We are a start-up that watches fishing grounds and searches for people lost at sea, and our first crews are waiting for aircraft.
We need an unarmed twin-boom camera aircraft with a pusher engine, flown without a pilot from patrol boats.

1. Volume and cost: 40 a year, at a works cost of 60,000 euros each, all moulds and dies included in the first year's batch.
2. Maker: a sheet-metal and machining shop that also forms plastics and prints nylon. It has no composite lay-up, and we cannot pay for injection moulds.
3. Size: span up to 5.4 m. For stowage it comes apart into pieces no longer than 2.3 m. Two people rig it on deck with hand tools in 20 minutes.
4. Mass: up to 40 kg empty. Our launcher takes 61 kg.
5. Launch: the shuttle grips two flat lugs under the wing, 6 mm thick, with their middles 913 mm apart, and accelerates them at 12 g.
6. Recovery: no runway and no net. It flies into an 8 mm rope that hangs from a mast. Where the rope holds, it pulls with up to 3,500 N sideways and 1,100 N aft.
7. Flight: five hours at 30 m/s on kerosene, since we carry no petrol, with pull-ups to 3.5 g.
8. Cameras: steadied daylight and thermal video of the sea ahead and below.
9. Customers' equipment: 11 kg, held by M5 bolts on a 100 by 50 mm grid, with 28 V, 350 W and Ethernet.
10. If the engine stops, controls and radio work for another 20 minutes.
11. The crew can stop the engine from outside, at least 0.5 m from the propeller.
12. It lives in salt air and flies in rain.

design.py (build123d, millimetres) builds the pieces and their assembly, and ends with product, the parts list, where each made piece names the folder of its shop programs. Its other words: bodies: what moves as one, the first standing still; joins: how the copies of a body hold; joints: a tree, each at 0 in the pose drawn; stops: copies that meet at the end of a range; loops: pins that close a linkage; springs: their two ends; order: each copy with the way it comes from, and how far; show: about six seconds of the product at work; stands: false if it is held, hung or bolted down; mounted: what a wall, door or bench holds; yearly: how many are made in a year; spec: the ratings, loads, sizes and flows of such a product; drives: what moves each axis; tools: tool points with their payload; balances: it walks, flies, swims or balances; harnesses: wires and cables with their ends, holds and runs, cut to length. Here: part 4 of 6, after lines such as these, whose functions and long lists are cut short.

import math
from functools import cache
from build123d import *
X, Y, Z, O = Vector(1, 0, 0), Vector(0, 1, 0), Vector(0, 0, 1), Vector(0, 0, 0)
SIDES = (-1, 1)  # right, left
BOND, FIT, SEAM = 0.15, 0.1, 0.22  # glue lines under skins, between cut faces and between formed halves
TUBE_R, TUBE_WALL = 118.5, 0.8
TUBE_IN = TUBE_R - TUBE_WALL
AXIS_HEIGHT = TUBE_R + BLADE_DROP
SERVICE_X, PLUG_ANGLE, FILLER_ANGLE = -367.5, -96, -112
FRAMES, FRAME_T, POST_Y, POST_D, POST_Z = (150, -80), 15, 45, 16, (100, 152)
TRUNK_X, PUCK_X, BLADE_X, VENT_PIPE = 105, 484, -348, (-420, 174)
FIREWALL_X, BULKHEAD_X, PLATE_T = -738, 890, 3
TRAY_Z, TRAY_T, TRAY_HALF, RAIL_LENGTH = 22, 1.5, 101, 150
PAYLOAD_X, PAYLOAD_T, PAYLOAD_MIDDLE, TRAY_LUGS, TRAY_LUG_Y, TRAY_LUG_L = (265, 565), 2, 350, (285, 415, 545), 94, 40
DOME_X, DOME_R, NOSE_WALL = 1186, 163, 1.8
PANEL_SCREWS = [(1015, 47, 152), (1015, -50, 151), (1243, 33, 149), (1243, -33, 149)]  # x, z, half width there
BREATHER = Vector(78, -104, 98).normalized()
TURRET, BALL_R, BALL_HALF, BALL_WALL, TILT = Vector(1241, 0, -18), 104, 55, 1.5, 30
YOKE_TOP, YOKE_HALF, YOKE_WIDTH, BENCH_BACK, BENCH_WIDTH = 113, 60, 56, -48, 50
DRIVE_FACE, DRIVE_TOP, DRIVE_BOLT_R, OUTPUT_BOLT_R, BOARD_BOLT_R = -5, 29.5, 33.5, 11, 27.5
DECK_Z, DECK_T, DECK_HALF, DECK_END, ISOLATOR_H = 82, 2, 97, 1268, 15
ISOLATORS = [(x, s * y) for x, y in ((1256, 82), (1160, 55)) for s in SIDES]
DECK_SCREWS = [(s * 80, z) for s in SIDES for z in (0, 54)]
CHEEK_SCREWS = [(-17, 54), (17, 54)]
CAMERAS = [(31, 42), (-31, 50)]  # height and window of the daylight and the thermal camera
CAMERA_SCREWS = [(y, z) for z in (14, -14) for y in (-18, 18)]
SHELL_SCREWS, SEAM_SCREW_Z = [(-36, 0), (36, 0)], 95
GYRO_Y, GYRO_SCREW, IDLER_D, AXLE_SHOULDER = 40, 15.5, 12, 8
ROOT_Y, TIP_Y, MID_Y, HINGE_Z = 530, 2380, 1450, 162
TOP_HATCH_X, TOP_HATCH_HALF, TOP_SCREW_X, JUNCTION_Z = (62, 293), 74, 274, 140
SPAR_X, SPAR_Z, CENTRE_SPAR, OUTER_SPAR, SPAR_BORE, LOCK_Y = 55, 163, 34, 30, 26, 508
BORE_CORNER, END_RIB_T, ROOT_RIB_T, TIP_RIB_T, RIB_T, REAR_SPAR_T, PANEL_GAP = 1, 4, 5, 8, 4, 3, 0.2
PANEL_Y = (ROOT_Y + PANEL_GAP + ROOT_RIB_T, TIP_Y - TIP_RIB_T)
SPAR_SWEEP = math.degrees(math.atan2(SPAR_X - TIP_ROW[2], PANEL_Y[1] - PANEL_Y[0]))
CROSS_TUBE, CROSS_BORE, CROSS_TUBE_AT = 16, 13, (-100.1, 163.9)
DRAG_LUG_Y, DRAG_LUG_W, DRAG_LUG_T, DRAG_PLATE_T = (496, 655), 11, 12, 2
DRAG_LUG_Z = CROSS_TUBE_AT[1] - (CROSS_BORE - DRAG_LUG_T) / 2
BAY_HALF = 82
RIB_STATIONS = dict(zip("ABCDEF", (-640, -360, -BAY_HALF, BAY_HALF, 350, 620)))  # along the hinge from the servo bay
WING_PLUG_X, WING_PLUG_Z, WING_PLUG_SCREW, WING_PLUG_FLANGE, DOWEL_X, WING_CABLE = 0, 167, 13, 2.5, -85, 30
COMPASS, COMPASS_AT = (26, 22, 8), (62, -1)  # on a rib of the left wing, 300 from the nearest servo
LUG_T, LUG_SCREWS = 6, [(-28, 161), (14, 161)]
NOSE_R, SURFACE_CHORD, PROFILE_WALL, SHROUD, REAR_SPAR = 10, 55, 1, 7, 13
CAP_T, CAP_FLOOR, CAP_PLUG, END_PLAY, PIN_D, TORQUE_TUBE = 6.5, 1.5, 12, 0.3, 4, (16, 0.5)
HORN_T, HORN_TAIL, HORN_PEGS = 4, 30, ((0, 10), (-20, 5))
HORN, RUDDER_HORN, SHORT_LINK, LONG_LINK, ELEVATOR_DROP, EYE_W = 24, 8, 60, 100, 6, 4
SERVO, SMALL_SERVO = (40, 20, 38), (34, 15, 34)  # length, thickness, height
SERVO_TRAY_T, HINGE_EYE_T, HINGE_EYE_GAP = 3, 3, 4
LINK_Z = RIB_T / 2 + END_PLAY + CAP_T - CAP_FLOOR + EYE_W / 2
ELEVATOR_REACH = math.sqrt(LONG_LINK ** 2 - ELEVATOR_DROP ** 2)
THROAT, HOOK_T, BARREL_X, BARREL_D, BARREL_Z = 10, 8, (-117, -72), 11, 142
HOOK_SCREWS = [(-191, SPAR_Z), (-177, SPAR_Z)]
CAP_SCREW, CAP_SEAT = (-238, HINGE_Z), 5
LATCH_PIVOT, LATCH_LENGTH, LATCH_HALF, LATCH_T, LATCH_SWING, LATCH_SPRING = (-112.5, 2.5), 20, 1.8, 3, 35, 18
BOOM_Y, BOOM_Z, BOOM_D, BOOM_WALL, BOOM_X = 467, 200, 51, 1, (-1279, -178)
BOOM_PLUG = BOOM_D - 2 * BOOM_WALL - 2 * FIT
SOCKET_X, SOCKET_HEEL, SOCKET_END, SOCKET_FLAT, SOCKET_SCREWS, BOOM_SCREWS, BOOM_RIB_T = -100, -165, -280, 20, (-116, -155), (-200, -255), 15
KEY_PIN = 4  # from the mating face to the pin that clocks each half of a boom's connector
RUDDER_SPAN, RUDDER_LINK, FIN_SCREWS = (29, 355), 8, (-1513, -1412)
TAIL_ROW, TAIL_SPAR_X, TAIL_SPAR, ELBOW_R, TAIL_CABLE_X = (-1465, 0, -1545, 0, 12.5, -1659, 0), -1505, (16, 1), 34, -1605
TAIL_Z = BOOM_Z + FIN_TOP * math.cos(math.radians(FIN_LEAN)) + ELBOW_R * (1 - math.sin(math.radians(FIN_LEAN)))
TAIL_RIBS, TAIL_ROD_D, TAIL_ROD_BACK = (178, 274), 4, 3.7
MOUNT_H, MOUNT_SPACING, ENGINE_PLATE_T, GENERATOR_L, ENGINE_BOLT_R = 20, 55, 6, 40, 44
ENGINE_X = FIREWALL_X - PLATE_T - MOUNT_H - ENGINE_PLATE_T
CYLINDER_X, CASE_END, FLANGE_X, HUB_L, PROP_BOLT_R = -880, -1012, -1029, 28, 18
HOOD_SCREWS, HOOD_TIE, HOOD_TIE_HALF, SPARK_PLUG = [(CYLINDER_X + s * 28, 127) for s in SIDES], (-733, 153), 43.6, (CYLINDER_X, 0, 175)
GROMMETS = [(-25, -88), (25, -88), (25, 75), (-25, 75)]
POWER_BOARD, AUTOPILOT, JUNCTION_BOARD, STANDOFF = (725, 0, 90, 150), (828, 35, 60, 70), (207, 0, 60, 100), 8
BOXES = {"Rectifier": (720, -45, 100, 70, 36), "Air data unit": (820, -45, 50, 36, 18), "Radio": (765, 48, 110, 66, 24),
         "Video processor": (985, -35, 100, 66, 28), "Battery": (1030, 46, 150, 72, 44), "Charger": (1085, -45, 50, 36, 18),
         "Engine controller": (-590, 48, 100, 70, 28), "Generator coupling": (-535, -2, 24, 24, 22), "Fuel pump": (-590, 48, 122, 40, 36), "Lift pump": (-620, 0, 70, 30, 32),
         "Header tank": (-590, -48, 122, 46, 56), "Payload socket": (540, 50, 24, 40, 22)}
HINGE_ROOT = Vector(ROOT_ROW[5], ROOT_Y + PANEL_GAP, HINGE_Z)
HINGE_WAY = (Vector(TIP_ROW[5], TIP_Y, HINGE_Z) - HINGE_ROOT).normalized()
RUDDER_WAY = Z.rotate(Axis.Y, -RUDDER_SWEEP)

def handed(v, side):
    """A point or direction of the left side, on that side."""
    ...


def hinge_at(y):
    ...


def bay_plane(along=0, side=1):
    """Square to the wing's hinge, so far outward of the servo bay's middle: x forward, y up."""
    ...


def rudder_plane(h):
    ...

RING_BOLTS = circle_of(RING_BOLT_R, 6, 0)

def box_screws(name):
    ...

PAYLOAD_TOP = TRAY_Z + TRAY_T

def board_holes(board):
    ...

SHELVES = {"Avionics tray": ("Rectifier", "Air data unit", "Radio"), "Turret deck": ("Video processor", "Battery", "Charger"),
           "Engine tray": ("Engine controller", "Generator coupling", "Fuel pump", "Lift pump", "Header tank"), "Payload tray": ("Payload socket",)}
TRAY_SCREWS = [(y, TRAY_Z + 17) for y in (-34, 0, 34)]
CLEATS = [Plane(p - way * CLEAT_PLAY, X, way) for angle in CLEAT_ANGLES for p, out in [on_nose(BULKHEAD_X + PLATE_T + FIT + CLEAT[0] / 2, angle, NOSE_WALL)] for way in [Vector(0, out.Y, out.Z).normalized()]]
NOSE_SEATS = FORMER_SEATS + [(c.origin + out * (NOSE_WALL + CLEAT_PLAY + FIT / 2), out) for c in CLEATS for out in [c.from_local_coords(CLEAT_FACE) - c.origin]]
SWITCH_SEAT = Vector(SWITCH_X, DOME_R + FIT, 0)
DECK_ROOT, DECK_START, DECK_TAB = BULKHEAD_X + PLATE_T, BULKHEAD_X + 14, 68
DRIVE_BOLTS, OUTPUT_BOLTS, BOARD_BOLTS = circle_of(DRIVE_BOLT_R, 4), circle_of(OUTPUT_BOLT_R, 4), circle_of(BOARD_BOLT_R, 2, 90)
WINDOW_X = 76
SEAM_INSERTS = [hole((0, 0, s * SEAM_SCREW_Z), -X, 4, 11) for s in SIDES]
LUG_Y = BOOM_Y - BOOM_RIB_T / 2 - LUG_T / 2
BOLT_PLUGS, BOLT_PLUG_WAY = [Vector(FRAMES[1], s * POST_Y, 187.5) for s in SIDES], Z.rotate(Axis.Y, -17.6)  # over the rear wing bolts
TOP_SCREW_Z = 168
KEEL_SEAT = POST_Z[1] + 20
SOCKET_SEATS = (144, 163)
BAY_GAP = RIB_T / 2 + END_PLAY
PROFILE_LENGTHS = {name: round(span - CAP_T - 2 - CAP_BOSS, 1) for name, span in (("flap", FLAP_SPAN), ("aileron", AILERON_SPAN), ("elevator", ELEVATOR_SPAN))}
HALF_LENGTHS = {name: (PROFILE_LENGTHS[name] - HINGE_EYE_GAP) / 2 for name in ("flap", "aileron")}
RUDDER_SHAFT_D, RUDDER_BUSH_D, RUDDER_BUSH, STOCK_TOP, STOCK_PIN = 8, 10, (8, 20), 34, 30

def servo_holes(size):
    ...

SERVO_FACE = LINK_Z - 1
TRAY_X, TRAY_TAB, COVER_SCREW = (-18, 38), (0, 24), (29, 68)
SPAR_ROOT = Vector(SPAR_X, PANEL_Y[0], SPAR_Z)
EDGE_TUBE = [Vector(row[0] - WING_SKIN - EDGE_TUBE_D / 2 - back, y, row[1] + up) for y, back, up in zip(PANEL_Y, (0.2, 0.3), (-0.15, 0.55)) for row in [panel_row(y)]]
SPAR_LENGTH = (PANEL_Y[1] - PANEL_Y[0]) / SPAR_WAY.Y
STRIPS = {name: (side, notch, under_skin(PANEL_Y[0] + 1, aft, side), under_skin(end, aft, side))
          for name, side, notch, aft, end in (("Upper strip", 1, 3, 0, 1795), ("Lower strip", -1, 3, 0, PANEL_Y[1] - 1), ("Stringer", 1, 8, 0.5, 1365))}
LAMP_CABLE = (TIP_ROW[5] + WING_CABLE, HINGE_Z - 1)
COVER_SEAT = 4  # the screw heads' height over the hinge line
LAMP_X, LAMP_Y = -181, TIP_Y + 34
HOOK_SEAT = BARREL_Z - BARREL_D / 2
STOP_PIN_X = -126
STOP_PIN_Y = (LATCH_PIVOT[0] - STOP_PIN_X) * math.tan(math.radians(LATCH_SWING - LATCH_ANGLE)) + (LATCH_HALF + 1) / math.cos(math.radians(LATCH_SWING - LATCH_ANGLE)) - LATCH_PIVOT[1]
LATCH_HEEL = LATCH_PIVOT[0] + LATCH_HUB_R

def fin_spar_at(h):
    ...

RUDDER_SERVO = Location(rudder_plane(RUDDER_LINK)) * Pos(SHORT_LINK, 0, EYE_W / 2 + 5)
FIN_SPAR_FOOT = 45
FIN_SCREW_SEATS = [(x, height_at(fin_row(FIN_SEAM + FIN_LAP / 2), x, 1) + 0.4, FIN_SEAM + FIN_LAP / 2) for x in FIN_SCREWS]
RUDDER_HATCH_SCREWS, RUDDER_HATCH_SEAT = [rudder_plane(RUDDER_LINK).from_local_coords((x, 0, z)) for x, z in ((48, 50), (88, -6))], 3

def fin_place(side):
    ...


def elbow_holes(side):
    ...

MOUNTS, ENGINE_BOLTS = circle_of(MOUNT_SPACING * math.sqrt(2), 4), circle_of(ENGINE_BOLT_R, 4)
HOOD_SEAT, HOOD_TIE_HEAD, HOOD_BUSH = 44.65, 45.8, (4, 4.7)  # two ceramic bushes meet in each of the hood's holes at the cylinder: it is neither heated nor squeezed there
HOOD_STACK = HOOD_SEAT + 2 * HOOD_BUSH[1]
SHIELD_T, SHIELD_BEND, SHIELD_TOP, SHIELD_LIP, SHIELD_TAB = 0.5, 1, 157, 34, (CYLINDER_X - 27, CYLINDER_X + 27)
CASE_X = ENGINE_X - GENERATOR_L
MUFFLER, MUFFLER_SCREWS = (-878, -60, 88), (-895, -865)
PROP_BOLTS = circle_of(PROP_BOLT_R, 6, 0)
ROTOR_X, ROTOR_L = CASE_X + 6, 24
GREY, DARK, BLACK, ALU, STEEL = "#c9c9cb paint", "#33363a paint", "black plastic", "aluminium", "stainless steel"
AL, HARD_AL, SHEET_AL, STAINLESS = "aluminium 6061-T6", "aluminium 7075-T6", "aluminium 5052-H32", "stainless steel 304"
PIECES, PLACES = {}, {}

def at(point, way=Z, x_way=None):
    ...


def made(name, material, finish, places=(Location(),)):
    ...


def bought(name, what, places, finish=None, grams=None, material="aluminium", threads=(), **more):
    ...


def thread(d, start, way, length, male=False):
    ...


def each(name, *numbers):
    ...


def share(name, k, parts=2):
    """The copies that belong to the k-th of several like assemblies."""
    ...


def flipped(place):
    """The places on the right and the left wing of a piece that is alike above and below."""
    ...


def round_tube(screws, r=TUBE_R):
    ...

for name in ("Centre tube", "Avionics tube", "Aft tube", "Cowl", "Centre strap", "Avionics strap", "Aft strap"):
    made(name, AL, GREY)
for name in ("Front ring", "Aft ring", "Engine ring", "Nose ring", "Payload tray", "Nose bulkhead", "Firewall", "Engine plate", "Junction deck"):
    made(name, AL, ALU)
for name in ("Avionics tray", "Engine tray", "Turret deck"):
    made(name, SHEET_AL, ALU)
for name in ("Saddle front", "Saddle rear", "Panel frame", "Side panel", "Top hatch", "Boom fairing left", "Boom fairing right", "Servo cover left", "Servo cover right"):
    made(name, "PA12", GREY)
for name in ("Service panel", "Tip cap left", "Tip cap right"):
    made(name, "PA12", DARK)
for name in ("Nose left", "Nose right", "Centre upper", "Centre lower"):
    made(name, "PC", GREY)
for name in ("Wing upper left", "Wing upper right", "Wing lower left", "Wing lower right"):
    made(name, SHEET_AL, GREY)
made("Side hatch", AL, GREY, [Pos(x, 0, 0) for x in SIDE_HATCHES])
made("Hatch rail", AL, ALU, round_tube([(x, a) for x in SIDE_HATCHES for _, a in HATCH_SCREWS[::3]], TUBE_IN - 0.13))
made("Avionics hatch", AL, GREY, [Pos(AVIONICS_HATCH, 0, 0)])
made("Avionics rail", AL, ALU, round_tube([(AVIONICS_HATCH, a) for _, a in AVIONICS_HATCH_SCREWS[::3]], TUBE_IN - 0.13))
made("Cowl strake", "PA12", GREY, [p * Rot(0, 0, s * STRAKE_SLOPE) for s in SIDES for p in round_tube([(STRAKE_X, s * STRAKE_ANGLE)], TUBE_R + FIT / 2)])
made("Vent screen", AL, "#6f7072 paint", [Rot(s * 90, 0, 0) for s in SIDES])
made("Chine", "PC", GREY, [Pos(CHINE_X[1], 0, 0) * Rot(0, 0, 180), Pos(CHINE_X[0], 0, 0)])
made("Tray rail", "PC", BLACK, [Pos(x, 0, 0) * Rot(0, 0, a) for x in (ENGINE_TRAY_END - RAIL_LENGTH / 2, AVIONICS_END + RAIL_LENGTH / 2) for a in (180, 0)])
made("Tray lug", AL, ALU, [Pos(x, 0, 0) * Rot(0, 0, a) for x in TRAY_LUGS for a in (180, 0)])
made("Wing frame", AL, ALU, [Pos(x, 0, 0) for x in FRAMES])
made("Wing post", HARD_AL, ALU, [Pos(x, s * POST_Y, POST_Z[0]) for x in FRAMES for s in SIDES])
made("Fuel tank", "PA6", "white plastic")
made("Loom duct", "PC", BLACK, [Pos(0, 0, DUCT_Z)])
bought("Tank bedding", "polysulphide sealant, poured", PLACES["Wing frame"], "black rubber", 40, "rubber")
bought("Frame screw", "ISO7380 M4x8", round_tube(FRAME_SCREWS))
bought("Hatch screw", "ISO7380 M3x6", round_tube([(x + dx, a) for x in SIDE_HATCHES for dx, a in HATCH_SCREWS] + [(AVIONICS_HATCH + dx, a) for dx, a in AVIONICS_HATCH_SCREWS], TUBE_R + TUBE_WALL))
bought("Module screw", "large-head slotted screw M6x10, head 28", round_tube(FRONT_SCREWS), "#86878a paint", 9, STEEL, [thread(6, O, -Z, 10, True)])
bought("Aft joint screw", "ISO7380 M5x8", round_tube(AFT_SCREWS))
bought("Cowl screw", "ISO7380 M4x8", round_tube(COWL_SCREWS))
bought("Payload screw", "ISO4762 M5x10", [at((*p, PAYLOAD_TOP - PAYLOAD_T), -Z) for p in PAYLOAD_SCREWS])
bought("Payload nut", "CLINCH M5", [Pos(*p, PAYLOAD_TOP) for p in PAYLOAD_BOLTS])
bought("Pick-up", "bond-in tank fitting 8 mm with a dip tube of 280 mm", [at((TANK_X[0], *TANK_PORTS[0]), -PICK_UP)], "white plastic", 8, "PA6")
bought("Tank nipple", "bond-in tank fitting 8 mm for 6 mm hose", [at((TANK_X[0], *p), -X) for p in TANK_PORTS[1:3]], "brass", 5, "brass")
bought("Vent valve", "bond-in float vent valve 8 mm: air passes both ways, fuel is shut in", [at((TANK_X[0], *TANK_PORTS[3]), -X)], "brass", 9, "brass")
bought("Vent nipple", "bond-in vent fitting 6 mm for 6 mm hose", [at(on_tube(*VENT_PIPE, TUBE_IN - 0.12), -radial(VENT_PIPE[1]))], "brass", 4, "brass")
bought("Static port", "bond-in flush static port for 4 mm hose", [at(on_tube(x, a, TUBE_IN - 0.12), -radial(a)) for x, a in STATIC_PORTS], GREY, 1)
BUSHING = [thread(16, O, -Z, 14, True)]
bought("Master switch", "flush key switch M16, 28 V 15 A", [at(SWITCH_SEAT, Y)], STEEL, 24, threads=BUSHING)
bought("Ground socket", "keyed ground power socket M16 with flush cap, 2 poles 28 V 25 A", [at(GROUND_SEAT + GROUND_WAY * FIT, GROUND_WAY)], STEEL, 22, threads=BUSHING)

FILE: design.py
bought("Safety plug", "panel socket 16 mm with shorting plug, 2 poles 5 A", round_tube([(SERVICE_X, PLUG_ANGLE)]), BLACK, 18, threads=BUSHING)
bought("Fuel coupling", "dry-break fuelling socket 16 mm", round_tube([(SERVICE_X, FILLER_ANGLE)]), BLACK, 20, threads=BUSHING)
bought("Panel nut", "panel nut M16 x 1, 19 across", round_tube([(SERVICE_X, a) for a in (PLUG_ANGLE, FILLER_ANGLE)], TUBE_IN - 5.92) + [at(SWITCH_SEAT - Y * 5.25, Y, X), PLACES["Ground socket"][0] * Pos(0, 0, -5.25)],
       "nickel", 3, "brass", [thread(16, O, Z, 3)])
bought("Satellite antenna", "GNSS receiver with antenna 76 mm, CAN, 28 V 1 W", [Pos(PUCK_X, 0, 0)], "#23272e plastic", 130, "ASA", [thread(10, Z * 106, Z, 11, True)])
bought("Blade antenna", "UHF blade antenna with SMA socket", [Pos(BLADE_X, 0, -TUBE_R)], BLACK, 40, "ASA", [thread(10, O, Z, 12, True)])
bought("Antenna nut", "ISO4035 M10", [at((PUCK_X, 0, TUBE_IN - 0.3), -Z, X), at((BLADE_X, 0, 0.3 - TUBE_IN), Z, X)])

# Boards and boxes
SHELF_FACES = dict(zip(SHELVES, ((TRAY_Z, TRAY_Z + TRAY_T), (DECK_Z - DECK_T, DECK_Z), (TRAY_Z, TRAY_Z + TRAY_T), (PAYLOAD_TOP - PAYLOAD_T, PAYLOAD_TOP))))
ON_TOP = ("Video processor", "Fuel pump", "Lift pump", "Header tank")
BOX_PLACES = {name: Pos(*BOXES[name][:2], SHELF_FACES[shelf][name in ON_TOP]) * Rot(0 if name in ON_TOP else 180, 0, 0) for shelf, names in SHELVES.items() for name in names}
for name, what, finish, grams in (("Battery", "lithium-ion pack 7S2P 25.2 V 6 Ah in a flanged metal case, with 12 A fuse, balancer, protection and thermistor", "#27477a plastic", 760),
                                  ("Charger", "CC/CV standby charger 28 V to 27.7 V 1.5 A, with thermistor input", DARK, 55), ("Radio", "command and video radio 28 V 25 W", DARK, 220),
                                  ("Video processor", "video encoder and tracker 28 V 10 W, two CAN ports", DARK, 190), ("Air data unit", "air data computer with twin static inlets, CAN, 28 V 1 W", DARK, 35),
                                  ("Engine controller", "injection and ignition controller 28 V 40 W, CAN", DARK, 210),
                                  ("Rectifier", "finned three-phase rectifier and regulator 28 V 600 W, current-limited", ALU, 380),
                                  ("Generator coupling", "flanged feed-through coupling, 3 poles 30 A", BLACK, 16),
                                  ("Fuel pump", "fuel pump with filter and regulator 28 V 15 W, 3 bar", ALU, 150), ("Lift pump", "self-priming diaphragm fuel pump 28 V 3 W, 15 l/h", ALU, 70),
                                  ("Header tank", "header tank 0.25 l with an overflow at its top", "white plastic", 70),
                                  ("Payload socket", "flanged feed-through coupling, 2 poles 15 A and Ethernet", BLACK, 20)):
    bought(name, what, [BOX_PLACES[name]], finish, grams)
BOX_SCREWS = [(name, p) for name in BOXES for p in box_screws(name)]
bought("Box screw", "ISO4762 M3x8", [Pos(p[0] - BOXES[name][0], p[1] - BOXES[name][1]) * BOX_PLACES[name] * Pos(0, 0, 3.5) for name, p in BOX_SCREWS])
UNDER_BOX = {name: top - bottom for shelf, (bottom, top) in SHELF_FACES.items() for name in SHELVES[shelf]}
bought("Clinch nut", "CLINCH M3", [p * at(Z * -(3.5 + UNDER_BOX[name]), -Z) for p, (name, _) in zip(PLACES["Box screw"], BOX_SCREWS)])
SHELF_NUTS = {shelf: [f"Clinch nut-{k}" for k, (of, _) in enumerate(BOX_SCREWS, 1) if of in names] for shelf, names in SHELVES.items()}
BOARDS = {"Power board": (POWER_BOARD, TRAY_Z), "Autopilot board": (AUTOPILOT, TRAY_Z), "Junction board": (JUNCTION_BOARD, JUNCTION_Z - PLATE_T)}
for name, (board, z) in BOARDS.items():
    made(name, "FR4", "green", [Pos(*board[:2], z + STANDOFF)])
bought("Standoff", "STANDOFF M3x8", [Pos(*p, z) for board, z in BOARDS.values() for p in board_holes(board)])
bought("Board screw", "ISO4762 M3x6", [p * Pos(0, 0, STANDOFF + 1.6) for p in PLACES["Standoff"]])
bought("Tray screw", "ISO4762 M3x5", [at((x + way * TRAY_T, *p), X * way) for x, way in ((BULKHEAD_X, -1), (FIREWALL_X, 1)) for p in TRAY_SCREWS])
bought("Ring screw", "ISO4762 M5x12", [at((x + way * PLATE_T, *p), X * way) for x, way in ((BULKHEAD_X, 1), (FIREWALL_X, -1)) for p in RING_BOLTS])

# Nose and turret
YOKE, BALL, MOUNT_Z = Pos(TURRET), Pos(TURRET) * Rot(0, TILT, 0), DECK_Z + ISOLATOR_H
DRIVES = [Pos(TURRET.X, 0, MOUNT_Z + PLATE_T), YOKE * at(Y * YOKE_HALF, Y, -Z)]
made("Nose former", AL, ALU)
made("Nose cleat", AL, ALU, map(Location, CLEATS))
made("Probe plate", "PA12", "#b4b6ba paint")
made("Air probe", AL, ALU)
made("Turret mount", AL, ALU, [Pos(0, 0, MOUNT_Z)])
made("Drive housing", AL, ALU, DRIVES)
made("Drive shaft", AL, ALU, [DRIVES[0], BALL * at(Y * YOKE_HALF, Y, -Z)])
made("Pan yoke", AL, DARK, [YOKE])
made("Yoke cheek", "PA12", DARK, [YOKE * Rot(0, 0, 180), YOKE])
made("Camera bench", SHEET_AL, DARK, [BALL])
made("Ball front", "PA12", DARK, [BALL])
made("Ball rear", "PA12", DARK, [BALL])
bought("Nose screw", "ISO7380 M3x8", [at(p + out * FIT, out) for p, out in NOSE_SEATS])
bought("Deck nut", "CLINCH M4", [at((BULKHEAD_X, *p), -X) for p in DECK_SCREWS])
bought("Deck screw", "ISO4762 M4x8", [at((DECK_ROOT + DECK_T, *p), X) for p in DECK_SCREWS])
bought("Panel screw", "TAPPING 2.2x9.5", [at((x, 0.6 - half, z), -Y) for x, z, half in PANEL_SCREWS])
bought("Nose breather", "sintered breather vent 8 mm", [at(X * DOME_X + BREATHER * (DOME_R + FIT), BREATHER)], "white plastic", 2, "PC")
bought("Isolator", "rubber buffer mount 15 x 15 M4, two tapped holes", [Pos(*p, DECK_Z) for p in ISOLATORS], "black rubber", 7, "rubber", [thread(4, O, Z, 5), thread(4, Z * ISOLATOR_H, -Z, 5)])
bought("Isolator screw", "ISO7380 M4x6", [at((*p, DECK_Z - DECK_T), -Z) for p in ISOLATORS])
bought("Turret washer", "ISO7089 M4", [Pos(*p, MOUNT_Z + PLATE_T) for p in ISOLATORS])
bought("Turret screw", "ISO7380 M4x8", [p * Pos(0, 0, 0.8) for p in PLACES["Turret washer"]])
for name, grams in (("Drive bearing outer", 14), ("Drive bearing inner", 12)):
    bought(name, "thin section bearing 30 x 42 x 7, four-point, sealed", DRIVES, "ground steel", grams, "bearing steel")
bought("Circlip", "external circlip DIN 471 30 x 1.5", DRIVES, "blackened steel", 3, "spring steel", flexible=True)
bought("Motor stator", "frameless torque motor 50 x 8, bore 26, 0.25 N m", DRIVES, "copper", 83, "laminated silicon steel")
bought("Motor rotor", "frameless torque motor 50 x 8, bore 26, 0.25 N m", DRIVES, "nickel", 32, "steel ring with neodymium magnets")
bought("Encoder ring", "magnetic encoder ring 26 x 34, absolute", DRIVES, "blackened steel", 6, "steel")
bought("Gimbal driver", "round servo driver 60 mm with encoder reader, CAN, 28 V 2 A", [d * Pos(0, 0, DRIVE_TOP) for d in DRIVES], "green", 16, "FR4")
bought("Slip ring body", "capsule slip ring 12.5 mm, 8 ways 2 A", DRIVES, BLACK, 7, "brass")
bought("Slip ring rotor", "capsule slip ring 12.5 mm, 8 ways 2 A", DRIVES, BLACK, 4, "PBT")
bought("Housing screw", "ISO4762 M3x6", [d * Pos(*p, 3) for d in DRIVES for p in DRIVE_BOLTS])
bought("Output screw", "ISO7380 M3x8", [DRIVES[0] * at((*p, DRIVE_FACE - PLATE_T), -Z) for p in OUTPUT_BOLTS]
       + [BALL * at((x, BALL_HALF - PLATE_T, z), -Y) for x, z in OUTPUT_BOLTS])
bought("Driver screw", "ISO4762 M2.5x6", [d * Pos(*p, DRIVE_TOP + 1.6) for d in DRIVES for p in BOARD_BOLTS])
for name in ("Idler bearing outer", "Idler bearing inner"):
    bought(name, "spherical plain bearing GE4C, 4 x 12 x 5, PTFE lined", [YOKE * at(Y * -YOKE_HALF, Y)], "ground steel", 1.5, "bearing steel")
bought("Tilt axle", "shoulder screw 4 x 8, M3", [YOKE * at(Y * -(BALL_HALF + AXLE_SHOULDER), -Y)], STEEL, 2, STEEL, [thread(3, Z * -AXLE_SHOULDER, -Z, 6, True)])
bought("Axle nut", "ISO4035 M3", [BALL * at(Y * (PLATE_T - BALL_HALF), Y)])
bought("Gyro", "three-axis rate gyro, CAN with terminator, 28 V 0.5 W", [BALL * at((BENCH_BACK + PLATE_T, GYRO_Y, 0), X, Z)], DARK, 10)
bought("Gyro screw", "ISO4762 M2.5x5", [PLACES["Gyro"][0] * Pos(s * GYRO_SCREW, 0, 2) for s in SIDES])
CAMERA_THREADS = [thread(3, (0, y, z - CAMERAS[0][0]), X, 7) for y, z in CAMERA_SCREWS[:2]]
bought("Daylight camera", "zoom block camera 30x, CAN, 28 V 4 W", [BALL * Pos(BENCH_BACK + PLATE_T, 0, CAMERAS[0][0])], BLACK, 260, threads=CAMERA_THREADS)
bought("Thermal camera", "thermal camera with 50 mm lens, CAN, 28 V 6 W", [BALL * Pos(BENCH_BACK + PLATE_T, 0, CAMERAS[1][0]) * Rot(180, 0, 0)], BLACK, 340, threads=CAMERA_THREADS)
bought("Daylight window", "coated glass window 42 x 2", [BALL * at((WINDOW_X, 0, CAMERAS[0][0]), X)], "#0c1014 plastic", 7, "glass")
bought("Thermal window", "germanium window 50 x 2", [BALL * at((WINDOW_X, 0, CAMERAS[1][0]), X)], "#15130f plastic", 21, "glass")
bought("Camera screw", "ISO4762 M3x12", [BALL * at((BENCH_BACK - 3, *p), -X) for p in CAMERA_SCREWS])
bought("Shell screw", "ISO4762 M3x6", [BALL * at((BENCH_BACK - 3, *p), -X) for p in SHELL_SCREWS])
bought("Seam screw", "ISO4762 M3x12", [BALL * at((3, 0, s * SEAM_SCREW_Z), X) for s in SIDES])
bought("Seam insert", "INSERT M3x6", [BALL * at(h["at"], X) for h in SEAM_INSERTS])
bought("Ball gasket", "form-in-place polyurethane foam gasket", [BALL], "black rubber", 1, "foam")
bought("Bench sealant", "polysulphide sealant, poured", [BALL, BALL * Rot(180, 0, 0)], "black rubber", 1, "rubber")
bought("Ball vent", "self-adhesive vent 10 mm, ePTFE membrane on a PET backing, IP67", [BALL * at((x, PLATE_T - BALL_HALF, z), Y) for x, z in OUTPUT_BOLTS], "white plastic", 0.1, "PET")
bought("Cheek screw", "ISO4762 M3x6", [YOKE * at((x, s * (YOKE_HALF + 3), z), Y * s) for s in SIDES for x, z in CHEEK_SCREWS])

# Centre wing
BOOMS = [Pos(0, s * BOOM_Y, BOOM_Z) for s in SIDES]
made("Centre spar", HARD_AL, ALU, [Pos(SPAR_X, 0, SPAR_Z)])
for name, material, finish, y in (("Keel beam", HARD_AL, ALU, POST_Y), ("Inner rib", "plywood", "plywood", 105 - RIB_T / 2), ("Middle rib", "plywood", "plywood", 255 - RIB_T / 2),
                                  ("Boom rib", HARD_AL, ALU, BOOM_Y), ("End rib", AL, ALU, ROOT_Y - END_RIB_T / 2), ("Launch lug", HARD_AL, DARK, LUG_Y)):
    made(name, material, finish, [Pos(0, s * y, 0) for s in SIDES])
made("Cross tube", HARD_AL, ALU, [Pos(CROSS_TUBE_AT[0], 0, CROSS_TUBE_AT[1])])
made("Drag plate", HARD_AL, ALU)
for name in ("Hatch frame", "Edge liner left", "Edge liner right"):
    made(name, "PA12", "white plastic")
bought("Hatch gasket", "form-in-place polyurethane foam gasket", [Location()], "grey rubber", 2, "foam")

bought("Bolt plug", "rubber blanking plug 16", [at(p, BOLT_PLUG_WAY) for p in BOLT_PLUGS], "grey rubber", 1, "rubber")
made("Boom socket", AL, GREY, BOOMS)
made("Lock cup", AL, "#86878a paint", [Pos(SPAR_X, s * LOCK_Y, SPAR_Z + CENTRE_SPAR / 2) for s in SIDES])
bought("Drag screw", "ISO4762 M5x16", [at((CROSS_TUBE_AT[0], s * LOCK_Y, CROSS_TUBE_AT[1] - CROSS_TUBE / 2), -Z) for s in SIDES])
bought("Lock bolt", "socket head screw M8x35, class 10.9, threaded to its head", [p * Pos(0, 0, 1) for p in PLACES["Lock cup"]], "blackened steel", 20, "steel", [thread(8, O, -Z, 35, True)])
bought("Wing bolt", "ISO4762 M8x90", [Pos(x, s * POST_Y, KEEL_SEAT + under) for x, under in zip(FRAMES, (0, DRAG_PLATE_T)) for s in SIDES])
bought("Lug screw", "ISO4762 M6x20", [at((x, s * (LUG_Y - LUG_T / 2), z), Y * -s) for s in SIDES for x, z in LUG_SCREWS])
for name, length, x, seat in zip(("Front socket screw", "Rear socket screw"), (45, 25), SOCKET_SCREWS, SOCKET_SEATS):
    bought(name, f"ISO4762 M6x{length}", [at((x, s * BOOM_Y, seat), -Z) for s in SIDES])
bought("Boom screw", "ISO7380 M4x6", [b * at((x, 0, -BOOM_D / 2), -Z) for b in BOOMS for x in BOOM_SCREWS])
bought("Top screw", "ISO4762 M5x35", [Pos(TOP_SCREW_X, 0, TOP_SCREW_Z)], "blackened steel")
bought("Top nut", "CLINCH M5", [at((TOP_SCREW_X, 0, JUNCTION_Z - PLATE_T), -Z)])
# The connectors of wings and booms mate as the modules slide home; their contacts are left undrawn
bought("Wing socket", "sealed blind-mate flanged socket 16 mm, 5 poles 5 A", [at((WING_PLUG_X, s * ROOT_Y, WING_PLUG_Z), Y * -s, X) for s in SIDES], "nickel", 12)
bought("Wing plug", "sealed blind-mate flanged plug 16 mm, 5 poles 5 A", [at((WING_PLUG_X, s * HINGE_ROOT.Y, WING_PLUG_Z), Y * s, X) for s in SIDES], "nickel", 12)
for name, rib in (("Wing socket", END_RIB_T), ("Wing plug", ROOT_RIB_T)):
    bought(f"{name} screw", "ISO4762 M3x6", [p * Pos(s * WING_PLUG_SCREW, 0, rib + WING_PLUG_FLANGE) for p in PLACES[name] for s in SIDES])
bought("Boom receptacle", "sealed blind-mate round socket 41 mm, 4 poles 5 A", [b * at(X * SOCKET_END, X, -Z) for b in BOOMS], BLACK, 16, "PBT")
bought("Boom plug", "sealed blind-mate round plug 49 mm, 4 poles 5 A", [b * at(X * (SOCKET_END - FIT), -X, -Z) for b in BOOMS], BLACK, 18, "PBT")
for name, d in (("Boom receptacle", BOOM_PLUG), ("Boom plug", BOOM_D)):
    bought(f"{name} pin", "ISO2338 2x8", [p * at((d / 2 - 8 - FIT, 0, KEY_PIN), X) for p in PLACES[name]])

# Outer wings
HOOKS = flipped(Pos(0, TIP_Y + THROAT + HOOK_T / 2, BARREL_Z))
made("Outer spar", HARD_AL, ALU, flipped(Pos(SPAR_ROOT) * Rot(0, 0, SPAR_SWEEP)))
made("Joiner", HARD_AL, ALU, flipped(Pos(SPAR_ROOT)))
made("Tip plug", HARD_AL, ALU, [p * Pos(0, SPAR_LENGTH, 0) for p in PLACES["Outer spar"]])
made("Edge tube", HARD_AL, ALU, [at(handed(EDGE_TUBE[0], s), handed(EDGE_TUBE[1] - EDGE_TUBE[0], s)) * Pos(0, 0, 1.5) for s in SIDES])
made("Rear spar", HARD_AL, ALU, [at(p.origin + p.x_dir * (REAR_SPAR + REAR_SPAR_T / 2), p.x_dir * s, handed(HINGE_WAY, s)) for s in SIDES for p in [bay_plane(0, s)]])
made("Drag lug", HARD_AL, ALU, flipped(Pos(0, 0, DRAG_LUG_Z)))
for name, (_, _, start, end) in STRIPS.items():
    made(name, "plywood", "plywood", [at((start.X, s * start.Y, 0), way.cross(Z), way) for s in SIDES for way in [Vector(end.X - start.X, s * (end.Y - start.Y))]])
bought("Compass", "potted magnetometer, CAN, 28 V 0.5 W", [Location(bay_plane(RIB_STATIONS["E"])) * Pos(*COMPASS_AT, RIB_T / 2 + FIT)], BLACK, 8, "PBT")
for letter, along in RIB_STATIONS.items():
    made(f"Rib {letter}", "plywood", "plywood", [Location(bay_plane(along, s)) for s in SIDES])
made("Hinge rib", AL, ALU, [Location(bay_plane(0, s)) for s in SIDES])
for s, hand in zip(SIDES, ("right", "left")):
    made(f"Root rib {hand}", AL, GREY)
    made(f"Tip rib {hand}", AL, DARK)
    made(f"Hook {hand}", STAINLESS, DARK, [Pos(0, s * (TIP_Y + THROAT + HOOK_T / 2), 0)])
    made(f"Elbow {hand}", "PA12", GREY, [fin_place(s)])
made("Throat block", "stainless steel 420", DARK, flipped(Pos(0, TIP_Y, HOOK_SCREWS[0][1])))
made("Latch barrel", STAINLESS, STEEL, HOOKS)
made("Latch", HARD_AL, DARK, [h * Pos(LATCH_PIVOT[0], -LATCH_PIVOT[1], 0) for h in HOOKS])
made("Latch spring", STAINLESS, STEEL, [h * at(X * LATCH_HEEL, X) for h in HOOKS])
bought("Latch pin", "ISO2338 2x10", [p * Pos(0, 0, -5) for p in PLACES["Latch"]])
bought("Stop pin", "ISO2338 2x16", [Pos(STOP_PIN_X, s * (TIP_Y + THROAT + HOOK_T / 2 + STOP_PIN_Y), HOOK_SEAT - 9) for s in SIDES])
bought("Cap screw", "ISO4762 M4x12", [at((CAP_SCREW[0], s * (TIP_Y + CAP_SEAT), CAP_SCREW[1]), Y * s) for s in SIDES])
bought("Hook screw", "ISO4762 M5x35", [at((x, s * (TIP_Y + THROAT + HOOK_T), z), Y * s) for s in SIDES for x, z in HOOK_SCREWS])
bought("Tip lamp", "wing tip LED position lamp 28 V 3 W", [at((LAMP_X, s * LAMP_Y, HINGE_Z - 1), Y * s, X) for s in SIDES], "#4a4f58 plastic", 30, "PC")
bought("Cable bush", "nylon cable bush 7 x 10 x 8", [at((LAMP_CABLE[0], s * PANEL_Y[1], LAMP_CABLE[1]), Y * s) for s in SIDES], BLACK, 0.4, "PA6")
bought("Wing dowel", "ISO2338 6x20", [at((DOWEL_X, s * (PANEL_Y[0] + 3), SPAR_Z), Y * -s) for s in SIDES])

# Tail
FINS, TAIL = [fin_place(s) for s in SIDES], Pos(0, 0, TAIL_Z)
RUDDERS, TAIL_BAY = [f * Location(rudder_plane(RUDDER_LINK)) for f in FINS], Plane((TAIL_ROW[5], 0, TAIL_Z), X, -Y)
made("Boom", AL, GREY, BOOMS)
made("Boom sleeve", AL, ALU, [b * Pos(BOOM_X[0], 0, 0) for b in BOOMS])
for name, material in (("Tail cone left", "PA12"), ("Tail cone right", "PA12"), ("Tail tip", "PA12"), ("Rudder hatch", "PA12"), ("Fin skin left", "PC"), ("Fin skin right", "PC")):
    made(name, material, GREY, FINS)
made("Fin spar", AL, ALU, [f * at(fin_spar_at(FIN_SPAR_FOOT), RUDDER_WAY) for f in FINS])
made("Fin post", "plywood", "plywood", [r * at(X * (REAR_SPAR + RIB_T / 2), X, Z) for r in RUDDERS])
made("Tail spar", HARD_AL, ALU, [TAIL * at(X * TAIL_SPAR_X, Y)])
made("Tail edge rod", "PC", "white plastic", [TAIL * at(X * (TAIL_ROW[0] - TAIL_ROD_BACK), Y)])
made("Tail outer rib", "plywood", "plywood", [Location(TAIL_BAY.offset(-s * y)) for y in TAIL_RIBS for s in SIDES])
made("Tail post", "plywood", "plywood", [TAIL * at(X * (TAIL_ROW[5] + REAR_SPAR + RIB_T / 2), X, Y)])
made("Tail rib", "plywood", "plywood", [Location(TAIL_BAY.offset(-s * BAY_HALF)) for s in SIDES])
made("Tail hinge rib", AL, ALU, [Location(TAIL_BAY)])
made("Tail upper", "PC", GREY, [TAIL])
made("Tail lower", "PC", GREY, [TAIL])
made("Tail servo box", "PA12", DARK, [TAIL])
bought("Tail antenna", "second GNSS receiver in a dome, CAN, 28 V 0.5 W", [TAIL], "#d2d2d2 plastic", 35, "ASA")
bought("Fin screw", "ISO7380 M4x8", [f * at(handed(p, s), Y * s) for f, s in zip(FINS, SIDES) for p in FIN_SCREW_SEATS], "blackened steel")
bought("Rudder hatch screw", "ISO4762 M3x10", [f * at(p + Y * RUDDER_HATCH_SEAT, Y) for f in FINS for p in RUDDER_HATCH_SCREWS])
bought("Rudder hatch insert", "INSERT M3x6", [f * at(p - Y * FIT / 2, Y) for f in FINS for p in RUDDER_HATCH_SCREWS])
bought("Fin insert", "INSERT M4x6", [p * Pos(0, 0, -1.95) for p in PLACES["Fin screw"]])

# Control surfaces: name, profile, hinge frame, the horn's side, the servo's reach and drop
BAYS = [(bay_plane(0, -1), SHORT_LINK, 0), (bay_plane(0, 1), SHORT_LINK, 0), (TAIL_BAY, ELEVATOR_REACH, ELEVATOR_DROP)]
SURFACES = [(name, name.split()[1], at(plane.origin, plane.z_dir * way, plane.x_dir), -way, reach, drop) for (plane, reach, drop), pair in zip(BAYS, (
    (("right flap", -1), ("right aileron", 1)), (("left flap", 1), ("left aileron", -1)), (("right elevator", 1), ("left elevator", -1)))) for name, way in pair]
START = Pos(0, 0, BAY_GAP + CAP_T)
for kind in PROFILE_LENGTHS:
    made(kind.title(), "PC", GREY, [frame * START for _, of, frame, *_ in SURFACES if of == kind])
for kind, half in HALF_LENGTHS.items():
    made(f"{kind.title()} tube", AL, ALU, PLACES[kind.title()])
    PLACES[kind.title()] += [inner * Pos(0, 0, half + HINGE_EYE_GAP) for inner in PLACES[kind.title()]]
made("Hinge eye", "PA12", GREY, [frame * START * Pos(0, 0, PROFILE_LENGTHS[kind] / 2) for _, kind, frame, *_ in SURFACES[:4]])
made("Horn cap", "PA12", GREY, [frame * START for _, _, frame, *_ in SURFACES])
made("Horn plate", HARD_AL, GREY, [frame * START * Pos(0, 0, -CAP_FLOOR - HORN_T / 2) * Rot(90 - 90 * hand, 0, 0) for _, _, frame, hand, *_ in SURFACES])
made("End cap", "PA12", GREY, [frame * START * Pos(0, 0, PROFILE_LENGTHS[kind]) for _, kind, frame, *_ in SURFACES])
for name, material in (("Rudder", "PC"), ("Rudder foot", "PA12"), ("Rudder head", "PA12")):
    made(name, material, GREY, RUDDERS)
made("Rudder stock", HARD_AL, ALU, RUDDERS)
bought("Rudder bush", "sintered bronze bush 8 x 10 x 12", RUDDERS, "brass", 2.3, "bronze")
bought("Stock pin", "ISO2338 2x14", [r * at((0, -7, STOCK_PIN), Y) for r in RUDDERS])
made("Servo tray", AL, ALU, [at(plane.from_local_coords((reach, SERVO[1] / 2 - drop)), Z, plane.x_dir) for plane, reach, drop in BAYS])
BIG_SERVO, THIN_SERVO = "brushless CAN servo 20 mm, steel gears 300:1, 28 V, 3 N m", "brushless CAN servo 15 mm, steel gears 280:1, 28 V, 1.2 N m"
bought("Servo case", BIG_SERVO, [frame * Pos(reach, hand * drop, SERVO_FACE) for _, _, frame, hand, reach, drop in SURFACES], DARK, 78)
bought("Servo arm", BIG_SERVO, [p * Rot(0, 0, 90 - 90 * s[3]) for p, s in zip(PLACES["Servo case"], SURFACES)], ALU, 6, threads=[thread(2.5, (0, HORN, -1), -Z, 4)])
bought("Rudder servo case", THIN_SERVO, [f * RUDDER_SERVO for f in FINS], DARK, 44)
bought("Rudder servo arm", THIN_SERVO, PLACES["Rudder servo case"], ALU, 4, threads=[thread(2.5, (0, RUDDER_HORN, -5), Z, 4)])
RODS = [frame * Pos(0, hand * HORN, LINK_Z) * Rot(0, 0, math.degrees(math.atan2(hand * drop, reach))) for _, _, frame, hand, reach, drop in SURFACES]
RODS += [r * at(Y * RUDDER_HORN, -Z, X) for r in RUDDERS]
for name, length, places, grams in (("Pushrod", SHORT_LINK, RODS[:4] + RODS[6:], 4), ("Long pushrod", LONG_LINK, RODS[4:6], 6)):
    bought(name, f"turnbuckle pushrod with studded ball ends M2.5, {length} mm", places, STEEL, grams, STEEL)
    bought(f"{name} ball", PIECES[name]["bought"], [p * Pos(x, 0, 0) for p in places for x in (0, length)], STEEL, 0.7, STEEL, [thread(2.5, Z * -EYE_W / 2, -Z, 4, True)])
bought("Servo screw", "ISO7380 M3x25", [p * at((x, s[3] * SERVO[1] / 2, z), Y * s[3]) for p, s in zip(PLACES["Servo case"], SURFACES) for x, z in servo_holes(SERVO)])
bought("Rudder servo screw", "TAPPING 2.9x9.5", [p * at((x, 8 - SMALL_SERVO[1] / 2, z), Y) for p in PLACES["Rudder servo case"] for x, z in servo_holes(SMALL_SERVO)])
bought("Cover screw", "ISO4762 M3x10", [p * at((COVER_SCREW[0], s * COVER_SCREW[1], COVER_SEAT - SERVO[1] / 2), -Z) for p in PLACES["Servo tray"] for s in SIDES])
bought("Middle pin", "ISO2338 4x30", [Location(plane.offset(-15)) for plane, *_ in BAYS])
bought("Root pin", "ISO2338 4x24", [at(handed(HINGE_ROOT + HINGE_WAY * 0.3, s), handed(HINGE_WAY, s)) for s in SIDES])
bought("Tip pin", "ISO2338 4x24", [at(handed(hinge_at(TIP_Y - 0.3), s), -handed(HINGE_WAY, s)) for s in SIDES])
for k, name in enumerate(("Rudder pin", "Elevator pin")):
    bought(name, "ISO2338 4x24", [fin_place(s) * at(h["at"] + h["along"] * 9, -h["along"]) for s in SIDES for h in [elbow_holes(s)[k]]])

# Power module
ENGINE, GENERATOR = "two-stroke heavy-fuel engine 6 kW at 7000 rpm, injected, with throttle servo and crank sensor", "frameless three-phase generator 600 W, 20 A when shorted"
made("Hood left", "PPSU", "#33363a plastic")
made("Hood right", "PPSU", "#33363a plastic")
made("Heat shield", STAINLESS, STEEL)
made("Hood spacer", AL, ALU, [at((HOOD_TIE[0], 0, HOOD_TIE[1]), Y)])
made("Hub plate", AL, ALU, [Pos(FLANGE_X - HUB_L, 0, 0)])
bought("Engine", ENGINE, [Location()], "#9aa0a8 paint", 2700, threads=[thread(6, (CASE_X, *p), -X, 12) for p in ENGINE_BOLTS] + [thread(5, (x, MUFFLER[1], 83), Y, 12) for x in MUFFLER_SCREWS]
       + [thread(4, (x, s * HOOD_SEAT, z), Y * -s, 9) for s in SIDES for x, z in HOOD_SCREWS])
bought("Crankshaft", ENGINE, [Location()], "blackened steel", 750, "steel", [thread(5, (FLANGE_X, *p), X, 12) for p in PROP_BOLTS] + [thread(6, X * (ROTOR_X + ROTOR_L - 0.5), -X, 13.5)])
bought("Generator stator", GENERATOR, [Location()], DARK, 420)
bought("Generator rotor", GENERATOR, [at(X * ROTOR_X, X, Y)], "nickel", 220, "steel")
bought("Rotor washer", "wide washer 6.6 x 22 x 2", [at(X * (ROTOR_X + ROTOR_L), X)], "zinc steel", 5, "steel")
bought("Rotor screw", "ISO4762 M6x12", [at(X * (ROTOR_X + ROTOR_L + 2), X)])
bought("Plug cap", "screened spark plug cap with ignition coil", [Location()], "black rubber", 70, "silicone")
bought("Muffler", "drum muffler 210 x 120, stainless", [Location()], "#77736c paint", 480, STEEL)
bought("Propeller", "three-blade carbon pusher propeller 22 x 14", [Pos(FLANGE_X, 0, 0)], "#262626 plastic", 260, "carbon fibre")
bought("Engine mount", "fail-safe silicone buffer mount 25 x 20 M6 with interlocked plates, stud 18 mm and tapped hole", [at((FIREWALL_X - PLATE_T, *p), -X) for p in MOUNTS], "black rubber", 28, "silicone",
       [thread(6, O, -Z, 18, True), thread(6, Z * MOUNT_H, -Z, 7)])
bought("Mount nut", "ISO7040 M6", [at((FIREWALL_X, *p), X, Y) for p in MOUNTS])
bought("Mount washer", "wedge-locking washer pair M6, 10.8 x 1.8", [at((ENGINE_X, *p), -X) for p in MOUNTS], "zinc steel", 1, "steel")
bought("Mount screw", "ISO4762 M6x14", [p * Pos(0, 0, 1.8) for p in PLACES["Mount washer"]])
bought("Engine bolt", "ISO4762 M6x55", [at((ENGINE_X + ENGINE_PLATE_T, *p), X) for p in ENGINE_BOLTS])
bought("Muffler screw", "ISO4762 M5x35", [at((x, MUFFLER[1] - 26, 83), -Y) for x in MUFFLER_SCREWS])
for name, y, way in (("Inner hood bush", HOOD_SEAT, 1), ("Outer hood bush", HOOD_STACK, -1)):
    bought(name, "steatite shoulder bush M4, 11 x 4", [at((x, s * y, z), Y * s * way) for s in SIDES for x, z in HOOD_SCREWS], "white plastic", 1, "ceramic")
bought("Hood screw", "ISO7380 M4x16", [at((x, s * HOOD_STACK - SHIELD_T * (s < 0), z), Y * s) for s in SIDES for x, z in HOOD_SCREWS])
bought("Hood tie screw", "ISO7380 M4x8", [at((HOOD_TIE[0], s * HOOD_TIE_HEAD, HOOD_TIE[1]), Y * s) for s in SIDES])
bought("Propeller screw", "ISO4762 M5x40", [at((FLANGE_X - HUB_L - 4, *p), -X) for p in PROP_BOLTS])
bought("Grommet", "rubber grommet 12 x 20 x 3", [at((FIREWALL_X - PLATE_T, *p), X) for p in GROMMETS], "black rubber", 2, "rubber")


# ---------------------------------------------------------------- how it moves
def world(point):
    return [round(v, 3) for v in Vector(point) + Z * AXIS_HEIGHT]


def hinge(name, on, moves, place, travel=None, way=1):
    return {"name": name, "type": "hinge", "on": on, "moves": moves, "at": world(place.position), "axis": list(Plane(place).z_dir * way), **({"range": travel} if travel else {})}


def numbered(k, *names):
    return [f"{name}-{k}" for name in names]


SPINNING = ("Drive shaft", "Drive bearing inner", "Circlip", "Motor rotor", "Encoder ring", "Slip ring rotor")
BODIES = {"airframe": ["Centre tube-1"],
          "propeller": numbered(1, "Crankshaft", "Generator rotor", "Rotor washer", "Rotor screw", "Propeller", "Hub plate") + each("Propeller screw"),
          "yoke": numbered(1, *SPINNING, "Pan yoke", "Idler bearing outer") + numbered(2, "Drive housing", "Drive bearing outer", "Motor stator", "Gimbal driver", "Slip ring body")
          + share("Output screw", 1) + share("Housing screw", 2) + share("Driver screw", 2) + each("Yoke cheek") + each("Cheek screw"),
          "ball": numbered(2, *SPINNING) + numbered(1, "Camera bench", "Ball front", "Ball rear", "Idler bearing inner", "Tilt axle", "Axle nut", "Daylight camera", "Thermal camera", "Daylight window", "Thermal window", "Gyro")
          + share("Output screw", 2) + each("Gyro screw") + each("Camera screw") + each("Shell screw") + each("Seam screw") + each("Seam insert")
          + each("Ball gasket") + each("Bench sealant") + each("Ball vent")}
JOINTS = [hinge("propeller", "airframe", "propeller", at(X * CYLINDER_X, X)),
          hinge("turret pan", "airframe", "yoke", DRIVES[0]), hinge("turret tilt", "yoke", "ball", DRIVES[1], [-30 - TILT, 110 - TILT])]
MOTORS = [{"joint": "propeller", "by": ["Engine-1", "Crankshaft-1"], "rated": 8, "peak": 9, "speed": 42000, "brake": False}]
MOTORS += [{"joint": name, "by": numbered(k, "Motor stator", "Motor rotor"), "rated": 0.25, "peak": 0.6, "speed": 120, "brake": False} for k, name in ((1, "turret pan"), (2, "turret tilt"))]
LOOPS, STOPS, SPRINGS, JOINS, LINKAGES = [], [], [], [], {}
THROWS = {"flap": [-10, 30], "aileron": [-20, 20], "elevator": [-25, 25], "rudder": [-25, 25]}


def join(how, first, *others):
    JOINS.extend([first, other, how] for other in others)


def linkage(name, frame, way, parts, case, arm, link, k, rated, peak, speed):
    """A surface, its servo's arm and the pushrod between them form a parallelogram."""
    place = lambda copy: PLACES[copy.rpartition("-")[0]][int(copy.rpartition("-")[2]) - 1]
    along = lambda copy: at(place(copy).position, Plane(frame).z_dir * way)
    kind, _, n = link.rpartition("-")
    balls = share(f"{kind} ball", int(n), len(PLACES[kind]))
    BODIES.update({name: [*parts, balls[0]], f"{name} arm": [arm, balls[1]], f"{name} rod": [link]})
    JOINTS.extend([hinge(name, "airframe", name, frame, THROWS[name.split()[1]], way), hinge(f"{name} servo", "airframe", f"{name} arm", along(arm)),
                   hinge(f"{name} link", f"{name} arm", f"{name} rod", along(balls[1]))])
    LOOPS.append({"between": [f"{name} rod", name], "at": world(place(balls[0]).position), "axis": list(Plane(frame).z_dir)})
    MOTORS.append({"joint": name, "by": [case, arm], "rated": rated, "peak": peak, "speed": speed, "brake": False})
    LINKAGES[name] = dict(parts=parts, servo=[case, arm], link=[link, *balls], k=k, out=Plane(frame).z_dir)
    for pair in zip(parts, parts[1:]):
        join("glue", *pair)


for k, (name, kind, frame, hand, _, _) in enumerate(SURFACES, 1):
    n = 1 if name.startswith("right") else 2
    outer_half = [f"{kind.title()}-{n + 2}", f"{kind.title()} tube-{n}"] * (kind in HALF_LENGTHS)
    parts = [f"End cap-{k}", *outer_half, f"{kind.title()}-{n}", *numbered(k, "Horn cap", "Horn plate")]
    linkage(name, frame, -hand, parts, f"Servo case-{k}", f"Servo arm-{k}", f"Pushrod-{k}" if k < 5 else f"Long pushrod-{n}", k, 3, 4.5, 180)
for n, (s, hand) in enumerate(zip(SIDES, ("right", "left")), 1):
    linkage(f"{hand} rudder", RUDDERS[n - 1], 1, numbered(n, "Rudder head", "Rudder", "Rudder foot", "Rudder stock", "Stock pin"), *numbered(n, "Rudder servo case", "Rudder servo arm"), f"Pushrod-{4 + n}", 6 + n, 1.2, 2, 220)
    latch = f"{hand} latch"
    BODIES[latch] = [f"Latch-{n}"]
    JOINTS.append(hinge(latch, "airframe", latch, PLACES["Latch"][n - 1], [0, LATCH_SWING], -1))
    STOPS += [{"joint": latch, "at": 0, "between": [f"Latch-{n}", f"Tip rib {hand}-1"]}, {"joint": latch, "at": LATCH_SWING, "between": numbered(n, "Latch", "Stop pin")}]
    SPRINGS.append({"copy": f"Latch spring-{n}", "from": ["airframe", world((HOOKS[n - 1] * Pos(LATCH_HEEL + LATCH_SPRING, 0, 0)).position)], "to": [latch, world(PLACES["Latch spring"][n - 1].position)]})

# ---------------------------------------------------------------- what is bonded, welded and pressed
# Glue is epoxy; elastic adhesive where long plastic lies on metal; retaining compound on bearings and pins.
# Every machine screw is set with medium thread lock, for which no join is listed
join("glue", "Centre tube-1", *numbered(1, "Centre strap", "Front ring", "Aft ring", "Saddle front", "Saddle rear"), *each("Wing frame"), *each("Chine"), *share("Hatch rail", 1), *each("Tray lug"))
join("glue", "Aft tube-1", *numbered(1, "Aft strap", "Engine ring", "Service panel", "Vent nipple"), *share("Hatch rail", 2), *share("Tray rail", 1))
join("glue", "Avionics tube-1", "Avionics strap-1", "Nose ring-1", *each("Vent screen"), *share("Tray rail", 2), *each("Avionics rail"), *each("Static port"))
join("glue", "Cowl-1", *each("Cowl strake"))
join("glue", "Fuel tank-1", *each("Tank bedding"), *each("Tank nipple"), "Pick-up-1", "Vent valve-1")
join("glue", "Loom duct-1", *each("Wing frame"))
join("press", "Payload tray-1", *each("Payload nut"))

for shelf, nuts in SHELF_NUTS.items():
    join("press", f"{shelf}-1", *nuts)
join("press", "Avionics tray-1", *each("Standoff")[:8])
join("press", "Junction deck-1", *each("Standoff")[8:], "Top nut-1")
join("press", "Nose bulkhead-1", *each("Deck nut"))
join("glue", "Nose bulkhead-1", *each("Nose cleat"))
join("glue", *numbered(1, "Nose right", "Nose bulkhead", "Nose former", "Probe plate", "Panel frame", "Nose breather"))
join("glue", "Turret deck-1", "Nose former-1")
join("glue", "Probe plate-1", "Air probe-1")
join("glue", "Ball front-1", "Daylight window-1", "Thermal window-1", "Ball gasket-1")
join("glue", "Camera bench-1", *each("Bench sealant"), *each("Ball vent"))
join("glue", "Ball rear-1", *each("Bench sealant"))
join("press", "Ball rear-1", *each("Seam insert"))
join("press", "Pan yoke-1", "Idler bearing outer-1")
join("glue", "Centre spar-1", *[copy for name in ("Keel beam", "Inner rib", "Middle rib", "Boom rib", "Lock cup", "End rib") for copy in each(name)])
join("glue", "Cross tube-1", "Drag plate-1", *[copy for name in ("Keel beam", "Inner rib", "Middle rib", "Boom rib", "End rib") for copy in each(name)])
join("glue", "Drag plate-1", *each("Keel beam"))
join("glue", "Junction deck-1", *each("Inner rib"))
for shell in ("Centre upper-1", "Centre lower-1"):
    join("glue", shell, *each("Inner rib"), *each("Middle rib"), *each("Boom rib"), *each("End rib"), "Edge liner left-1", "Edge liner right-1")
join("glue", *numbered(1, "Centre upper", "Centre lower", "Hatch frame"))
join("glue", "Hatch frame-1", "Hatch gasket-1")
join("snap", "Centre upper-1", *each("Bolt plug"))
join("glue", "Tail spar-1", *each("Tail rib"), *each("Tail outer rib"), *numbered(1, "Tail hinge rib", "Elbow left", "Elbow right"))
for copy in ("Tail post-1", "Servo tray-3", "Tail upper-1", "Tail lower-1"):
    join("glue", copy, *each("Tail rib"), "Tail hinge rib-1")
for shell in ("Tail upper-1", "Tail lower-1"):
    join("glue", shell, *each("Tail outer rib"), *numbered(1, "Tail edge rod", "Tail post", "Elbow left", "Elbow right"))
join("glue", "Tail post-1", *each("Tail outer rib"))
join("glue", *numbered(1, "Tail upper", "Tail lower", "Tail antenna"))
join("press", "Engine-1", "Plug cap-1")
join("weld", "Hood left-1", "Hood right-1")  # hot gas and a PPSU rod along the whole crest, in a jig; the bead is dressed flush
for n, hand in ((1, "right"), (2, "left")):
    ribs = numbered(n, "Hinge rib", *(f"Rib {letter}" for letter in RIB_STATIONS))
    root, tip = f"Root rib {hand}-1", f"Tip rib {hand}-1"
    join("glue", *numbered(n, "Drive housing", "Drive bearing outer", "Motor stator"))
    join("glue", *numbered(n, "Drive shaft", "Drive bearing inner", "Motor rotor", "Encoder ring", "Slip ring rotor"))
    join("solder", *numbered(n, "Gimbal driver", "Slip ring body"))
    join("glue", "Centre upper-1", f"Boom fairing {hand}-1")
    join("glue", *numbered(n, "Wing frame", "Tank bedding"))
    join("glue", *numbered(n, "Boom receptacle", "Boom socket", "Boom receptacle pin"))
    join("glue", *numbered(n, "Boom", "Boom plug", "Boom sleeve"))
    join("glue", *numbered(n, "Boom plug", "Boom plug pin"))
    for half in ("left", "right"):
        join("glue", *numbered(n, f"Tail cone {half}", "Boom sleeve", "Fin spar", "Tail tip", "Rudder bush"))
        join("glue", *numbered(n, f"Fin skin {half}", "Fin post"), f"Elbow {hand}-1")
    join("glue", *numbered(n, "Tail cone left", "Tail cone right"))
    join("glue", *numbered(n, "Fin skin left", "Fin skin right"))
    join("press", f"Tail cone {hand}-{n}", *share("Fin insert", n))
    join("glue", f"Elbow {hand}-1", f"Fin spar-{n}")
    join("press", f"Tail cone right-{n}", *share("Rudder hatch insert", n))
    join("glue", f"Rear spar-{n}", *share("Hinge eye", n))
    join("glue", f"Elbow {hand}-1", *numbered(n, "Rudder pin", "Elevator pin"))
    join("glue", *numbered(n, "Outer spar", "Joiner", "Tip plug"), *ribs)
    for rib in (root, tip):
        join("glue", rib, *numbered(n, "Outer spar", "Rear spar"), f"Wing upper {hand}-1", f"Wing lower {hand}-1")
    join("glue", f"Wing upper {hand}-1", *numbered(n, "Edge tube", "Upper strip", "Stringer", "Rear spar"))
    join("glue", f"Wing lower {hand}-1", *numbered(n, "Edge tube", "Lower strip", "Rear spar"))
    join("glue", *numbered(n, "Outer spar", "Upper strip", "Lower strip"))
    join("glue", *numbered(n, "Stringer", "Rib A", "Rib B"))
    join("glue", f"Drag lug-{n}", f"Rear spar-{n}", root)
    join("glue", tip, f"Cable bush-{n}")
    for copy in (f"Rear spar-{n}", f"Edge tube-{n}", f"Wing upper {hand}-1", f"Wing lower {hand}-1"):
        join("glue", copy, *ribs)
    join("glue", *numbered(n, "Servo tray", "Rib C", "Rib D", "Hinge rib"))
    join("press", root, *numbered(n, "Root pin", "Wing dowel"))
    join("press", tip, f"Tip pin-{n}")
    join("press", *numbered(n, "Hinge rib", "Middle pin"))
    join("weld", f"Hook {hand}-1", f"Latch barrel-{n}")
    join("glue", f"Hook {hand}-1", f"Stop pin-{n}")
    join("glue", *numbered(n, "Latch barrel", "Latch pin"))
    join("glue", f"Tip cap {hand}-1", f"Tip lamp-{n}")
join("press", "Tail hinge rib-1", "Middle pin-3")
join("glue", "Rib E-2", "Compass-1")


# ---------------------------------------------------------------- order of assembly
def put(copies, way=None, travel=60):
    copies = [copies] if isinstance(copies, str) else copies
    return {"put": copies, **({"from": list(way), "travel": travel} if way is not None else {})}


def driven(copies, travel=30):
    """Screws and pins, each along its own axis; those that point alike go in together."""
    ways = {}
    for copy in copies:
        name, _, n = copy.rpartition("-")
        ways.setdefault(tuple(round(v, 5) for v in Plane(PLACES[name][int(n) - 1]).z_dir), []).append(copy)
    return [put(group, way, travel) for way, group in ways.items()]


def poured(copies):
    return {"put": copies, "in_place": "poured"}


def module(name, steps, way, travel):
    return [{"group": name, "steps": steps}, put(f"@{name}", way, travel)]


def clinched(shelf, way=None):
    return [put(f"{shelf}-1", way), *driven(SHELF_NUTS[shelf], 10)]


def boxes(shelf):
    return [step for name in SHELVES[shelf] for step in driven([f"{name}-1"], 70) + driven([f"Box screw-{k}" for k, (of, _) in enumerate(BOX_SCREWS, 1) if of == name])]
